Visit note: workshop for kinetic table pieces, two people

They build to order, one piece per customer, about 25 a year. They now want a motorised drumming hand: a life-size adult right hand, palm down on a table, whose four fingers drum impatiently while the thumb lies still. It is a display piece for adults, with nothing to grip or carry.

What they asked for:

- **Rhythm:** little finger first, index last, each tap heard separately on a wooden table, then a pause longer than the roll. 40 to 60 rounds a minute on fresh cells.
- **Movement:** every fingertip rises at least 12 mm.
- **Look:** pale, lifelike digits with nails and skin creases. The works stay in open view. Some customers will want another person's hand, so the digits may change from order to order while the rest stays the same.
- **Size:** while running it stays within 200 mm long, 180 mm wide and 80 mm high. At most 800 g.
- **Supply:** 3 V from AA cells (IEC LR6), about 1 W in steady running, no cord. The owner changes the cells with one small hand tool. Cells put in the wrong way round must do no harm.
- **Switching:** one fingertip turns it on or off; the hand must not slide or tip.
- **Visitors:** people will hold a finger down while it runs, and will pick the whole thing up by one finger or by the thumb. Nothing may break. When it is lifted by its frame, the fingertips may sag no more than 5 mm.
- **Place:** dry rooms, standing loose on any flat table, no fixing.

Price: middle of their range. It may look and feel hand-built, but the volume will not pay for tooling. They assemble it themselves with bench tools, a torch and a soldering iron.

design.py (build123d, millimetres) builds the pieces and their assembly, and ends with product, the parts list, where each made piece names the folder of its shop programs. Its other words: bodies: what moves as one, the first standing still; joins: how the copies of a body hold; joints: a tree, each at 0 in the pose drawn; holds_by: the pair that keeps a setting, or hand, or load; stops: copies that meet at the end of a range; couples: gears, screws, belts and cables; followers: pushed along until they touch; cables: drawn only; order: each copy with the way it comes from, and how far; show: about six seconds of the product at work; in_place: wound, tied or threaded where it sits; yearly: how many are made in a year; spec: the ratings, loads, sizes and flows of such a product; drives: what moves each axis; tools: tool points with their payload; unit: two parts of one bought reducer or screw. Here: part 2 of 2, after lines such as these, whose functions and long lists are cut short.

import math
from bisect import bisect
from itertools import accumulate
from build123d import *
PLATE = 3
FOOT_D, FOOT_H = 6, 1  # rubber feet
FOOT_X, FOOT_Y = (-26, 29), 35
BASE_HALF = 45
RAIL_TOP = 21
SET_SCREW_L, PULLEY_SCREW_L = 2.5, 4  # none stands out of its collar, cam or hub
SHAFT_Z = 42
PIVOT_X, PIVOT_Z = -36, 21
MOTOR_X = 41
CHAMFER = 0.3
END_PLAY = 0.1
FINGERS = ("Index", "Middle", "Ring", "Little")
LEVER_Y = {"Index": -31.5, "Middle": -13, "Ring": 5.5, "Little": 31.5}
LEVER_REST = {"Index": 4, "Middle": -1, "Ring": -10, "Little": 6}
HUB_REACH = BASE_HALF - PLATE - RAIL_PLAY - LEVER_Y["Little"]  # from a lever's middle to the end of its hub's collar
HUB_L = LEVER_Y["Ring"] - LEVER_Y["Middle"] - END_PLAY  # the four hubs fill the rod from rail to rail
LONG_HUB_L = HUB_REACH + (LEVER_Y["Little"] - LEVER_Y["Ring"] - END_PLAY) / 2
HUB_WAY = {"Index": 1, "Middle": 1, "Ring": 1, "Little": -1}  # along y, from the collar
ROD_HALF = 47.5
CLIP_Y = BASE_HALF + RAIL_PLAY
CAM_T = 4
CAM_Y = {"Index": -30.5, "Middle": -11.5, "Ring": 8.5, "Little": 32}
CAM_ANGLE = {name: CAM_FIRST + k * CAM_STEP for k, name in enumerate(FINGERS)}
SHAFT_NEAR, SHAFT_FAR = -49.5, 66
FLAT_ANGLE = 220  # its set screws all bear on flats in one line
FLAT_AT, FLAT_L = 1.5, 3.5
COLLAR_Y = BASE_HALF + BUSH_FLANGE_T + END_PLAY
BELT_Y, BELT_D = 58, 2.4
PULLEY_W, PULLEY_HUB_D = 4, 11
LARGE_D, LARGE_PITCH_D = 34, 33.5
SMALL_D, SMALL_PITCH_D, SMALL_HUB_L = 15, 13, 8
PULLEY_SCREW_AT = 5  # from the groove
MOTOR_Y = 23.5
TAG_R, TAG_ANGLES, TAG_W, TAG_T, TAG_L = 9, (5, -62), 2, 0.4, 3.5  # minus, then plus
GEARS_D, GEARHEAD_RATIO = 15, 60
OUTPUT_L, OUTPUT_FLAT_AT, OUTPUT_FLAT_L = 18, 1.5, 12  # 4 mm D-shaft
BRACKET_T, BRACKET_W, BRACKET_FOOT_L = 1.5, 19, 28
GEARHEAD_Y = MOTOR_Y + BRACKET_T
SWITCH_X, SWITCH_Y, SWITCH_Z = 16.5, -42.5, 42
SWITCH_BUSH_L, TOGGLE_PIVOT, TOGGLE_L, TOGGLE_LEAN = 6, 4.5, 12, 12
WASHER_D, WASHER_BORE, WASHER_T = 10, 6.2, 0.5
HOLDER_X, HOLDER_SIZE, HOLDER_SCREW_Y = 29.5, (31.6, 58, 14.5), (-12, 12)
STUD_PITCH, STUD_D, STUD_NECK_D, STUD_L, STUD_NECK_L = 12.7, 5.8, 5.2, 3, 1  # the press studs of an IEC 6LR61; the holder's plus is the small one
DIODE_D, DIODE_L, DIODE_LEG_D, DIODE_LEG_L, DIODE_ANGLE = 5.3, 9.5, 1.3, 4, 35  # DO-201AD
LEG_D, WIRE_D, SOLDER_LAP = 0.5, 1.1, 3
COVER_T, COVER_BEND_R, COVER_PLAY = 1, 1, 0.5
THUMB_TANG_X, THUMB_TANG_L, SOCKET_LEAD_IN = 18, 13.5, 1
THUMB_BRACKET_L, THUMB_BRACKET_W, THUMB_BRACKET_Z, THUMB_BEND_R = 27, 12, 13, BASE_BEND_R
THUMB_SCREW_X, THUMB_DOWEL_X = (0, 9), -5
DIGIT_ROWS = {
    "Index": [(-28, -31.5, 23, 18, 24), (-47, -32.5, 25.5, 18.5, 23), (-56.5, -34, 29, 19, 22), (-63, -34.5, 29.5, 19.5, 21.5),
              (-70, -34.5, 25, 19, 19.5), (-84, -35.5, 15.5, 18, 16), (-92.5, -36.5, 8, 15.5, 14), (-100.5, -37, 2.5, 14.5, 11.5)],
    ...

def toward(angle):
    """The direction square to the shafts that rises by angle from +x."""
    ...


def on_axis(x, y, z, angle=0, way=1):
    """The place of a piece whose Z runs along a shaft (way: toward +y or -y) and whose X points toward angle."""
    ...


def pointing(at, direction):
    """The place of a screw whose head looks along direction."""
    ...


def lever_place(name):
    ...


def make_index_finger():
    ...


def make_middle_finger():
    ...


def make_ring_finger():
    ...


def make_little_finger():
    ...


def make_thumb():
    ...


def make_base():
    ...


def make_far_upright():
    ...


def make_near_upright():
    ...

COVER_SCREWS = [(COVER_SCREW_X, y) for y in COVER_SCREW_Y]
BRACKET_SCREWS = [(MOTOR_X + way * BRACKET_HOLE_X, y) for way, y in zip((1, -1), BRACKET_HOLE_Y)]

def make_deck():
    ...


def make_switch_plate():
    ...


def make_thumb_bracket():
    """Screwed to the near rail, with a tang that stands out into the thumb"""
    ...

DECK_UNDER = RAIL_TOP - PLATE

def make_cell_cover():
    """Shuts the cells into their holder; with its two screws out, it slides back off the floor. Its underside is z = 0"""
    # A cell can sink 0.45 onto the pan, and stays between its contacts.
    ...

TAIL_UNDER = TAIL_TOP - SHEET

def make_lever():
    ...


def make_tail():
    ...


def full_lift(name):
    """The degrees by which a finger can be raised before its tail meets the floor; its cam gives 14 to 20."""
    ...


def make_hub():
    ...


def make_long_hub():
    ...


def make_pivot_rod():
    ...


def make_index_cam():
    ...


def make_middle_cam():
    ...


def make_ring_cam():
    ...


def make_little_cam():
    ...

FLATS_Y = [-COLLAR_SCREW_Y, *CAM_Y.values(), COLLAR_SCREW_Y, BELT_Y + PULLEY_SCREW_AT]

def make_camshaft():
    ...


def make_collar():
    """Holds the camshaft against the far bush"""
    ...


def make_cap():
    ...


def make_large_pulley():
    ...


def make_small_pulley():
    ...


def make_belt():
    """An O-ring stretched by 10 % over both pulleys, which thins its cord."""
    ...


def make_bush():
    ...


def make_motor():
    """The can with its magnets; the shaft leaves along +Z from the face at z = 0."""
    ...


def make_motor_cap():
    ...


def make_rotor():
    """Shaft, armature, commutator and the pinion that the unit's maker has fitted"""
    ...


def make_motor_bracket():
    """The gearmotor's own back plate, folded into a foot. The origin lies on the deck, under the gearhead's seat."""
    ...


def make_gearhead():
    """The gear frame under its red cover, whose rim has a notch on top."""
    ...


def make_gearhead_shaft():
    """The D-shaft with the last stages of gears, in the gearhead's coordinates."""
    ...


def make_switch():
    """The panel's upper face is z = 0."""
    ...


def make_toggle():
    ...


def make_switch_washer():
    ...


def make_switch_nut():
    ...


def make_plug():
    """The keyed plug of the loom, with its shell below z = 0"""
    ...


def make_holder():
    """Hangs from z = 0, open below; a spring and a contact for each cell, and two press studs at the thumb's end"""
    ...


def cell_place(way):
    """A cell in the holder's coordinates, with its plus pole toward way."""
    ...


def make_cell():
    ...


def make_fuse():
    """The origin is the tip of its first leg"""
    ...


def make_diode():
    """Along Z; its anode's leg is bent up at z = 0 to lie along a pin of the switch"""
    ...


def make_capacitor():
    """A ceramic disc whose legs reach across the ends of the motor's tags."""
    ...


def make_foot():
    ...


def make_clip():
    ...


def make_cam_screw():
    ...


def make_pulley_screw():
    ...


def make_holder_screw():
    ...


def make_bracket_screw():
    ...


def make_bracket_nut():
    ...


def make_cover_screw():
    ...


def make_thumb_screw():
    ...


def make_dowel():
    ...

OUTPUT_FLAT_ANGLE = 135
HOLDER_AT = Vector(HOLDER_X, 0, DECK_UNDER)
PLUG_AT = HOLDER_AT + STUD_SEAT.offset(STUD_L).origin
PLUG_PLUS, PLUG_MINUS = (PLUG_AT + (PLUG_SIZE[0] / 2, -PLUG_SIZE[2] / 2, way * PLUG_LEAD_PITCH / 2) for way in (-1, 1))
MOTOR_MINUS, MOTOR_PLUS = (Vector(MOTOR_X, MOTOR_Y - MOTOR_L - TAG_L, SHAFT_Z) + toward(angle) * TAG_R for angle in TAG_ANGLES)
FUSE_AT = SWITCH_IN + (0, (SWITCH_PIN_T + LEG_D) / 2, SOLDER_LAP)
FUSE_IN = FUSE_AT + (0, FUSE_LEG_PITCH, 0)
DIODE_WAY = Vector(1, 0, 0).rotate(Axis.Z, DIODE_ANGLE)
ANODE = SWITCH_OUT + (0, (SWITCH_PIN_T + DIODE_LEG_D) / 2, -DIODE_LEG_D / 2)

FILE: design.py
CATHODE = ANODE + DIODE_WAY * (DIODE_L + 2 * DIODE_LEG_L)

if __name__ == "__main__":
    lever, tail, short_hub, long_hub = make_lever(), make_tail(), make_hub(), make_long_hub()
    bush, clip, foot, cell = make_bush(), make_clip(), make_foot(), make_cell()
    cam_screw, pulley_screw = make_cam_screw(), make_pulley_screw()
    bracket_screw, thumb_screw, holder_screw = make_bracket_screw(), make_thumb_screw(), make_holder_screw()
    bracket_nut, cover_screw = make_bracket_nut(), make_cover_screw()

    on_rod = lambda y, angle=0, way=1: on_axis(PIVOT_X, y, PIVOT_Z, angle, way)
    on_shaft = lambda y, way=1: on_axis(0, y, SHAFT_Z, FLAT_ANGLE, way)
    on_motor = lambda y, angle=0, way=1: on_axis(MOTOR_X, y, SHAFT_Z, angle, way)
    hub_place = lambda name: on_rod(LEVER_Y[name] - HUB_WAY[name] * HUB_REACH, way=HUB_WAY[name])
    finger_place = lambda name: Location((PIVOT_X, LEVER_Y[name], PIVOT_Z))
    cam_place = lambda name: on_axis(0, CAM_Y[name] + CAM_T / 2, SHAFT_Z, CAM_ANGLE[name], -1)
    on_flat = lambda x, y, angle, out: pointing(Vector(x, y, SHAFT_Z) + toward(angle) * out, toward(angle))
    on_switch = lambda z, turn=(0, 0, 0): Location((SWITCH_X, SWITCH_Y, SWITCH_Z + z), turn)
    between_tags = (MOTOR_MINUS + MOTOR_PLUS) / 2

    assembly = Compound(children=[
        Location() * make_base(),  # Base-1
        on_axis(0, PLATE - BASE_HALF, SHAFT_Z, way=-1) * make_near_upright(),  # Near upright-1
        on_axis(0, BASE_HALF, SHAFT_Z, way=-1) * make_far_upright(),  # Far upright-1
        Location((0, 0, DECK_UNDER)) * make_deck(),  # Deck-1
        on_switch(-PLATE) * make_switch_plate(),  # Switch plate-1
        *[Location((x, way * FOOT_Y, FOOT_H)) * foot for x in FOOT_X for way in (-1, 1)],  # Foot
        *[on_shaft(way * BASE_HALF, -way) * bush for way in (-1, 1)],  # Bush
        on_rod(0) * make_pivot_rod(),  # Pivot rod-1
        *[on_rod(way * CLIP_Y, -90, way) * clip for way in (-1, 1)],  # Clip
        *[lever_place(name) * lever for name in FINGERS],  # Lever
        *[lever_place(name) * Location((0, 0, TAIL_UNDER)) * tail for name in FINGERS],  # Tail
        *[hub_place(name) * short_hub for name in FINGERS[:2]],  # Hub
        *[hub_place(name) * long_hub for name in FINGERS[2:]],  # Long hub
        finger_place("Index") * make_index_finger(),  # Index finger-1
        finger_place("Middle") * make_middle_finger(),  # Middle finger-1
        finger_place("Ring") * make_ring_finger(),  # Ring finger-1
        finger_place("Little") * make_little_finger(),  # Little finger-1
        Location((THUMB_TANG_X, -BASE_HALF, THUMB_BRACKET_Z), (0, 0, 180)) * make_thumb_bracket(),  # Thumb bracket-1
        *[pointing((x, PLATE - BASE_HALF, THUMB_BRACKET_Z), (0, 1, 0)) * thumb_screw for x in THUMB_SCREW_X],  # Thumb screw
        pointing((THUMB_DOWEL_X, PLATE - BASE_HALF, THUMB_BRACKET_Z), (0, -1, 0)) * make_dowel(),  # Dowel-1
        Location() * make_thumb(),  # Thumb-1
        on_shaft(0) * make_camshaft(),  # Camshaft-1
        cam_place("Index") * make_index_cam(),  # Index cam-1
        cam_place("Middle") * make_middle_cam(),  # Middle cam-1
        cam_place("Ring") * make_ring_cam(),  # Ring cam-1
        cam_place("Little") * make_little_cam(),  # Little cam-1
        on_shaft(-COLLAR_Y, -1) * make_cap(),  # Cap-1
        on_shaft(COLLAR_Y) * make_collar(),  # Collar-1
        *[on_flat(0, y, FLAT_ANGLE, FLAT_AT + SET_SCREW_L) * cam_screw for y in FLATS_Y[:-1]],  # Cam screw
        on_shaft(BELT_Y - PULLEY_W / 2) * make_large_pulley(),  # Large pulley-1
        on_flat(0, FLATS_Y[-1], FLAT_ANGLE, FLAT_AT + PULLEY_SCREW_L) * pulley_screw,  # Pulley screw-1
        Location((MOTOR_X, GEARHEAD_Y, RAIL_TOP)) * make_motor_bracket(),  # Motor bracket-1
        *[pointing((x, y, DECK_UNDER), (0, 0, -1)) * bracket_screw for x, y in BRACKET_SCREWS],  # Bracket screw
        *[Location((x, y, RAIL_TOP + BRACKET_T)) * bracket_nut for x, y in BRACKET_SCREWS],  # Bracket nut
        on_motor(MOTOR_Y) * make_motor(),  # Motor-1
        on_motor(MOTOR_Y) * make_motor_cap(),  # Motor cap-1
        on_motor(MOTOR_Y) * make_rotor(),  # Rotor-1
        on_motor(GEARHEAD_Y) * make_gearhead(),  # Gearhead-1
        on_motor(GEARHEAD_Y, OUTPUT_FLAT_ANGLE) * make_gearhead_shaft(),  # Gearhead shaft-1
        on_motor(BELT_Y + PULLEY_W / 2, OUTPUT_FLAT_ANGLE, -1) * make_small_pulley(),  # Small pulley-1
        on_flat(MOTOR_X, BELT_Y - PULLEY_SCREW_AT, OUTPUT_FLAT_ANGLE, OUTPUT_FLAT_AT + PULLEY_SCREW_L) * pulley_screw,  # Pulley screw-2
        on_axis(0, BELT_Y, SHAFT_Z) * make_belt(),  # Belt-1
        on_switch(0, (0, 0, 90)) * make_switch(),  # Switch-1
        on_switch(TOGGLE_PIVOT, (TOGGLE_LEAN, 0, 0)) * make_toggle(),  # Toggle-1
        on_switch(0) * make_switch_washer(),  # Switch washer-1
        on_switch(WASHER_T) * make_switch_nut(),  # Switch nut-1
        Location(HOLDER_AT) * make_holder(),  # Holder-1
        *[pointing(HOLDER_AT + (0, y, -2), (0, 0, -1)) * holder_screw for y in HOLDER_SCREW_Y],  # Holder screw
        *[Location(HOLDER_AT) * cell_place(way) * cell for way in (-1, 1)],  # Cell
        Location((0, 0, FOOT_H)) * make_cell_cover(),  # Cell cover-1
        *[pointing((x, y, DECK_UNDER - COVER_T), (0, 0, -1)) * cover_screw for x, y in COVER_SCREWS],  # Cover screw
        on_axis(*PLUG_AT, 180) * make_plug(),  # Plug-1
        Plane(FUSE_AT, (0, 0, -1), (-1, 0, 0)).location * make_fuse(),  # Fuse-1
        Plane(ANODE, (0, 0, 1), DIODE_WAY).location * make_diode(),  # Diode-1
        on_axis(*(between_tags - (0, LEG_D / 2, 0)), sum(TAG_ANGLES) / 2) * make_capacitor(),  # Capacitor-1
    ])


def made(name, material, finish):
    return {name: {"folder": name.lower().replace(" ", "_"), "material": material, "finish": finish}}


def female(d, pitch, start, end):
    return {"male": False, "d": d, "pitch": pitch, "from": start, "to": end}


def copies(name, count):
    return [f"{name}-{k + 1}" for k in range(count)]


def put(names, way, travel=30):
    return {"put": [names] if isinstance(names, str) else names, "from": list(way), "travel": travel}


def fed(name, way, travel, shaft, by):
    """One arm holds the piece in line while the other pushes the shaft on through it; until then the shaft stands back in the far side of the frame."""
    return {**put(name, way, travel), "aside": {shaft: [0, by, 0]}}


def lead(finish, *points):
    return {"d": WIRE_D, "finish": finish, "through": [["frame", list(at), list(way)] for at, way in points]}


DARK_STEEL, WORN_STEEL, BRIGHT_STEEL, RESIN = "#5c5b5b steel", "#747476 steel", "steel", "#e9e5d6 plastic"
TARNISHED_BRASS = "#6e6450 brass"  # by the torch
GEARMOTOR = "gearmotor with foot bracket: DC motor RE-280, 3 V 1.6 W, and 25 mm spur gearbox 60:1 with 4 mm D-shaft, clockwise with plus on the marked tag"
SWITCH = "miniature toggle switch SPST 30 V 5 A, M6 bush, operating force 1.5 N"
UP, DOWN, NEAR, FAR, AHEAD, BEHIND = (0, 0, 1), (0, 0, -1), (0, -1, 0), (0, 1, 0), (-1, 0, 0), (1, 0, 0)
NUMBER = {name: k + 1 for k, name in enumerate(FINGERS)}
HUB = dict(zip(FINGERS, [*copies("Hub", 2), *copies("Long hub", 2)]))
HUB_FAR_END = {name: LEVER_Y[name] + (HUB_REACH if HUB_WAY[name] < 0 else length - HUB_REACH) for name, length in zip(FINGERS, (HUB_L, HUB_L, LONG_HUB_L, LONG_HUB_L))}
CAM_TURN = 360 * LARGE_PITCH_D / SMALL_PITCH_D  # of the small pulley, for one round of taps

product = {
    "name": "Drumming hand",
    "yearly": 25,
    "pieces": {
        **made("Base", "mild steel S235", DARK_STEEL),
        **made("Near upright", "mild steel S235", DARK_STEEL),
        **made("Far upright", "mild steel S235", DARK_STEEL),
        **made("Deck", "mild steel S235", DARK_STEEL),
        **made("Switch plate", "mild steel S235", DARK_STEEL),
        **made("Cell cover", "steel DC01", DARK_STEEL),
        **made("Thumb bracket", "mild steel S235", DARK_STEEL),
        **made("Lever", "structural steel S355", WORN_STEEL),  # bare for solder and glue, and waxed afterwards
        **made("Tail", "structural steel S355", WORN_STEEL),
        **made("Hub", "brass C360", TARNISHED_BRASS),
        **made("Long hub", "brass C360", TARNISHED_BRASS),
        **made("Pivot rod", "alloy steel 42CrMo4", BRIGHT_STEEL),
        **made("Camshaft", "alloy steel 42CrMo4", BRIGHT_STEEL),
        **{key: piece for name in FINGERS for key, piece in made(f"{name} cam", "mild steel S235", DARK_STEEL).items()},
        **made("Cap", "brass C360", "brass"),
        **made("Collar", "free-cutting steel 11SMnPb30", DARK_STEEL),
        **made("Large pulley", "free-cutting steel 11SMnPb30", DARK_STEEL),  # lacquered, with its groove left bare: no oil is near the belt
        **made("Small pulley", "aluminium 6061-T6", "aluminium"),
        **{key: piece for name in FINGERS for key, piece in made(f"{name} finger", "resin", RESIN).items()},
        **made("Thumb", "resin", RESIN),
        "Motor": {"bought": GEARMOTOR, "material": "steel", "finish": "zinc steel", "grams": 27},
        "Motor cap": {"bought": GEARMOTOR, "material": "PA6", "finish": "#77787a plastic", "grams": 3},
        "Rotor": {"bought": GEARMOTOR, "material": "steel", "finish": "copper", "grams": 14.5},
        "Motor bracket": {"bought": GEARMOTOR, "material": "steel", "finish": "zinc steel", "grams": 13},
        "Gearhead": {"bought": GEARMOTOR, "material": "ABS", "finish": "#c0301e plastic", "grams": 17},
        "Gearhead shaft": {"bought": GEARMOTOR, "material": "steel", "finish": BRIGHT_STEEL, "grams": 9},
        "Belt": {"bought": "round drive belt, NBR O-ring 43 x 2.5", "material": "rubber NBR", "finish": "black rubber", "grams": 0.8},
        "Bush": {"bought": "wrapped flanged bush 4 x 5.5 x 4, steel-backed bronze and PTFE", "material": "steel", "finish": BRIGHT_STEEL, "grams": 0.5},
        "Switch": {"bought": SWITCH, "material": "steel", "finish": "chrome", "grams": 3.5,
                   "threads": [{"male": True, "d": 6, "pitch": 0.75, "from": [0, 0, SWITCH_BUSH_L], "to": [0, 0, -PLATE]}]},
        "Toggle": {"bought": SWITCH, "material": "brass", "finish": "chrome", "grams": 0.6},
        "Switch washer": {"bought": "toothed lock washer for an M6 switch bush", "material": "steel", "finish": "chrome", "grams": 0.2},
        "Switch nut": {"bought": "panel nut M6 x 0.75", "material": "brass", "finish": "chrome", "grams": 0.4, "threads": [female(6, 0.75, [0, 0, 0], [0, 0, 1.6])]},
        "Holder": {"bought": "battery holder 2 x AA in series, 3 V, with springs and polarised press studs", "material": "PP", "finish": "black plastic", "grams": 9},
        "Plug": {"bought": "keyed snap plug for polarised press studs at 12.7, 3 A, with a red and a black lead", "material": "ABS", "finish": "black plastic", "grams": 2.5},
        "Diode": {"bought": "Schottky diode 1N5820, 20 V 3 A", "material": "bakelite", "finish": "black plastic", "grams": 1.1},
        "Cell": {"bought": "CELL AA"},
        "Fuse": {"bought": "resettable fuse, radial, 30 V, holds 0.9 A", "material": "PP", "finish": "black plastic", "grams": 0.3},
        "Capacitor": {"bought": "ceramic disc capacitor 100 nF 50 V", "material": "ceramic", "finish": "#e0d8c0 plastic", "grams": 0.2},
        "Foot": {"bought": "FOOT 6x1"},
        "Clip": {"bought": "DIN6799 3.2"},
        "Cam screw": {"bought": "ISO4026 M2x2.5"},
        "Pulley screw": {"bought": "ISO4026 M3x4"},
        "Dowel": {"bought": "ISO2338 3x4"},
        "Bracket screw": {"bought": "ISO10642 M3x8"},
        "Bracket nut": {"bought": "ISO4032 M3"},
        "Cover screw": {"bought": "ISO7380 M2.5x4"},
        "Holder screw": {"bought": "ISO10642 M2.5x5"},
        "Thumb screw": {"bought": "ISO4762 M3x6"},
    },
    "bodies": {
        "frame": ["Base-1"],
        "rotor": ["Rotor-1"],
        "small pulley": ["Gearhead shaft-1", "Small pulley-1", "Pulley screw-2"],
        "camshaft": ["Camshaft-1", *[f"{name} cam-1" for name in FINGERS], "Cap-1", "Collar-1", *copies("Cam screw", 6), "Large pulley-1", "Pulley screw-1"],
        **{name.lower(): [f"Lever-{k}", f"Tail-{k}", HUB[name], f"{name} finger-1"] for name, k in NUMBER.items()},
        "toggle": ["Toggle-1"],
    },
    "joins": [
        *[[name, "Base-1", "weld"] for name in ("Near upright-1", "Far upright-1", "Deck-1")],  # TIG, dressed flush under the thumb bracket
        ["Switch plate-1", "Near upright-1", "weld"],  # TIG
        ["Bush-1", "Near upright-1", "press"],
        ["Bush-2", "Far upright-1", "press"],
        *[[foot, "Base-1", "glue"] for foot in copies("Foot", 4)],  # self-adhesive, on degreased spots
        *[[clip, "Pivot rod-1", "snap"] for clip in copies("Clip", 2)],
        ["Dowel-1", "Base-1", "press"],
        *[[f"Tail-{k}", f"Lever-{k}", "weld"] for k in NUMBER.values()],  # TIG, along the ledge and over the tenon; the top is ground flush
        *[[HUB[name], f"Lever-{k}", "solder"] for name, k in NUMBER.items()],  # soft solder, by torch, which leaves the reamed bore true
        *[[f"{name} finger-1", f"Lever-{k}", "glue"] for name, k in NUMBER.items()],  # epoxy
        ["Thumb-1", "Thumb bracket-1", "glue"],
        ["Plug-1", "Holder-1", "snap"],
        ["Fuse-1", "Switch-1", "solder"],
        ["Diode-1", "Switch-1", "solder"],
        ["Capacitor-1", "Motor cap-1", "solder"],
    ],
    "joints": [
        {"name": "drive", "type": "hinge", "on": "frame", "moves": "small pulley", "at": [MOTOR_X, BELT_Y, SHAFT_Z], "axis": NEAR},
        {"name": "rotor", "type": "hinge", "on": "frame", "moves": "rotor", "at": [MOTOR_X, MOTOR_Y, SHAFT_Z], "axis": NEAR},
        {"name": "camshaft", "type": "hinge", "on": "frame", "moves": "camshaft", "at": [0, 0, SHAFT_Z], "axis": NEAR},
        # At 0 the fingertip lies on the table; off the table it sinks by CATCH_ANGLE more, onto its spur
        *[{"name": name.lower(), "type": "hinge", "on": "frame", "moves": name.lower(), "at": [PIVOT_X, LEVER_Y[name], PIVOT_Z], "axis": FAR,
           "range": [0, full_lift(name)]} for name in FINGERS],
        {"name": "switch", "type": "hinge", "on": "frame", "moves": "toggle", "at": [SWITCH_X, SWITCH_Y, SWITCH_Z + TOGGLE_PIVOT], "axis": AHEAD,
         "range": [0, 2 * TOGGLE_LEAN], "holds_by": ["Switch-1", "Toggle-1"]},  # on at 0, off at the other end
    ],
    "stops": [{"joint": name.lower(), "at": full_lift(name), "between": [f"Tail-{k}", "Base-1"]} for name, k in NUMBER.items()],
    "couples": [
        {"follows": "rotor", "drive": "drive", "ratio": GEARHEAD_RATIO, "between": ["Rotor-1", "Gearhead shaft-1"], "unit": True},
        {"follows": "camshaft", "drive": "drive", "between": ["Large pulley-1", "Small pulley-1"], "belt": "Belt-1"},
    ],
    # Each lobe lifts its fingertip 14 to 21 mm and slips off the tail's end; the tips land at 0.5 to 0.6 m/s, 21 to 29 degrees of the camshaft apart.
    "followers": [{"joint": name.lower(), "between": [f"Tail-{k}", f"{name} cam-1"], "toward": -1} for name, k in NUMBER.items()],  # by weight; the tails are greased
    # The motor gives 2 mN m rated and, on these cells and behind the diode, 6.2 stalled; times 60, at an efficiency of 0.65.
    # At work the gearhead turns at 127 rpm, for 49 rounds of taps a minute. The camshaft needs 12 mN m at most; the belt
    # slips at 60 to 80, and would still pass 25 if oil got into its vees.
    "drives": [{"joint": "drive", "by": ["Motor-1", "Rotor-1"], "rated": 0.075, "peak": 0.24, "speed": 760}],
    "tools": [{"on": f"{name} finger-1", "at": list(DIGIT_ROWS[name][-1][:3]), "payload_kg": 0} for name in FINGERS],
    # One rail: 3 V from two AA cells, 0.3 A at work and 2.3 A into a stalled motor, which trips the fuse.
    # Holder's plus, keyed plug, red lead, fuse, switch, diode (band toward the motor), short lead, the motor's marked plus tag;
    # its minus tag, the plug's black lead, holder's minus. The capacitor lies across the motor.
    # The cams would jam if they ran backward. The diode, which costs 0.3 V, blocks cells that lie the wrong way round and a
    # plug that is wired wrongly; the short lead is cut to 36 mm, which leaves 30 between its hooks, and so reaches the plus
    # tag (29 away) but not the other (35).
    # The switch is the only control and cuts the drive; there is no brake, encoder, sensor or board.
    # Each lead and leg is hooked through its tag, soldered and held by a shrink sleeve; the sleeves are not drawn
    "cables": [
        lead("red plastic", (PLUG_PLUS, BEHIND), ((48.5, -40, 9), NEAR), ((42.5, -46, 8.5), AHEAD), ((30, -39, 9.5), (-1, 0.4, 0.3)),
             ((20.5, -36.5, 19.5), (-0.2, 0.25, 1)), (FUSE_IN, (-1, 0.2, 1))),
        lead("black plastic", (CATHODE, DIODE_WAY), ((41, -22, 29.5), (0.5, 1, 0.45)), (MOTOR_PLUS, (0.2, 1, 0.3))),
        lead("black plastic", (MOTOR_MINUS, NEAR), ((50, -18, 35), (0, -1, -1)), ((50, -28, 25), (0, -0.7, -1)), ((49, -32.5, 16), (-0.4, -0.2, -1)), (PLUG_MINUS, AHEAD)),
    ],
    "order": [
        {"put": ["Base-1"]},
        put(["Near upright-1", "Far upright-1", "Deck-1"], UP),
        put("Switch plate-1", UP),
        put("Dowel-1", NEAR),
        put("Bush-1", NEAR),
        put("Bush-2", FAR),
        put("Thumb bracket-1", NEAR),
        put(copies("Thumb screw", 2), FAR, 100),  # these and all later screws with a threadlocker that spares plastics
        # Gearmotor, switch and plug are wired into one loom on the bench, and run there to see that the shaft turns clockwise.
        # For that run the red lead is only clipped to the fuse: the loom goes round the deck, and so must go into the frame open.
        {"group": "gearmotor", "steps": [{"put": ["Motor bracket-1", "Motor-1", "Motor cap-1", "Rotor-1", "Gearhead-1", "Gearhead shaft-1"]}, put("Capacitor-1", NEAR)]},
        {"group": "switch", "steps": [{"put": ["Switch-1", "Toggle-1"]}, put(["Fuse-1", "Diode-1"], DOWN)]},
        put("@gearmotor", UP),
        put(copies("Bracket screw", 2), DOWN),  # from below, before the holder covers their heads
        *[{"put": [nut], "path": [[0, 0, 4], [way * 30, 0, 0]]} for nut, way in zip(copies("Bracket nut", 2), (1, -1))],  # held from the side while the screws are driven
        put("@switch", FAR, 15),
        *[{"put": [name], "path": [[0, 0, SWITCH_BUSH_L], list(Vector(0, 0, TOGGLE_L).rotate(Axis.X, TOGGLE_LEAN))]} for name in ("Switch washer-1", "Switch nut-1")],
        # Before the camshaft is in the way, the red lead is passed forward under the deck and up ahead of it, soldered to the fuse and sleeved.
        put("Camshaft-1", FAR, 120),
        *[fed(f"{name} cam-1", UP, 40, "Camshaft-1", CAM_Y[name] + CAM_T / 2 + CHAMFER - SHAFT_NEAR) for name in FINGERS[::-1]],
        put("Cap-1", NEAR),
        put("Collar-1", FAR),
        put("Large pulley-1", FAR),
        put([*copies("Cam screw", 6), "Pulley screw-1"], toward(FLAT_ANGLE)),  # each into its seat, through the open front, before the levers are there
        *[{"group": f"lever {k}", "steps": [{"put": [f"Lever-{k}"]}, put(f"Tail-{k}", toward(90 + LEVER_REST[name])), put(HUB[name], (0, -HUB_WAY[name], 0))]}
          for name, k in NUMBER.items()],
        put("Pivot rod-1", FAR, 100),
        *[fed(f"@lever {NUMBER[name]}", AHEAD, 60, "Pivot rod-1", HUB_FAR_END[name] + END_PLAY + ROD_HALF) for name in FINGERS[::-1]],
        put(copies("Clip", 2), UP),
        put("Small pulley-1", FAR),
        put("Pulley screw-2", toward(OUTPUT_FLAT_ANGLE)),
        {"put": ["Belt-1"], "in_place": "wound"},  # both grooves are degreased, and the endless ring is stretched over the rims by hand
        put("Holder-1", BEHIND, 40),
        put(copies("Holder screw", 2), DOWN),
        {"put": ["Plug-1"], "path": [[0, -STUD_L - 0.2, 0], [30, 0, 0]]},
        put(copies("Foot", 4), DOWN),
        put("Thumb-1", NEAR),  # the digits are glued while the frame stands on its feet and their pads lie on the same flat plate
        *[put(f"{name} finger-1", -toward(LEVER_REST[name])) for name in FINGERS],
        *[{"put": [cell], "path": [[way * 0.45, 0, -1], [0, 0, -30]]} for cell, way in zip(copies("Cell", 2), (1, -1))],  # rolled in past the holder's lips
        put("Cell cover-1", BEHIND, 50),
        put(copies("Cover screw", 2), DOWN),  # without threadlocker
    ],
    "show": [
        {"move": {"drive": 4 * CAM_TURN}, "seconds": 4.9, "steady": True},
        {"move": {"switch": 2 * TOGGLE_LEAN}, "seconds": 0.6},
    ],
    "spec": {"grams": 700, "volts": 3, "watts": 1},
}
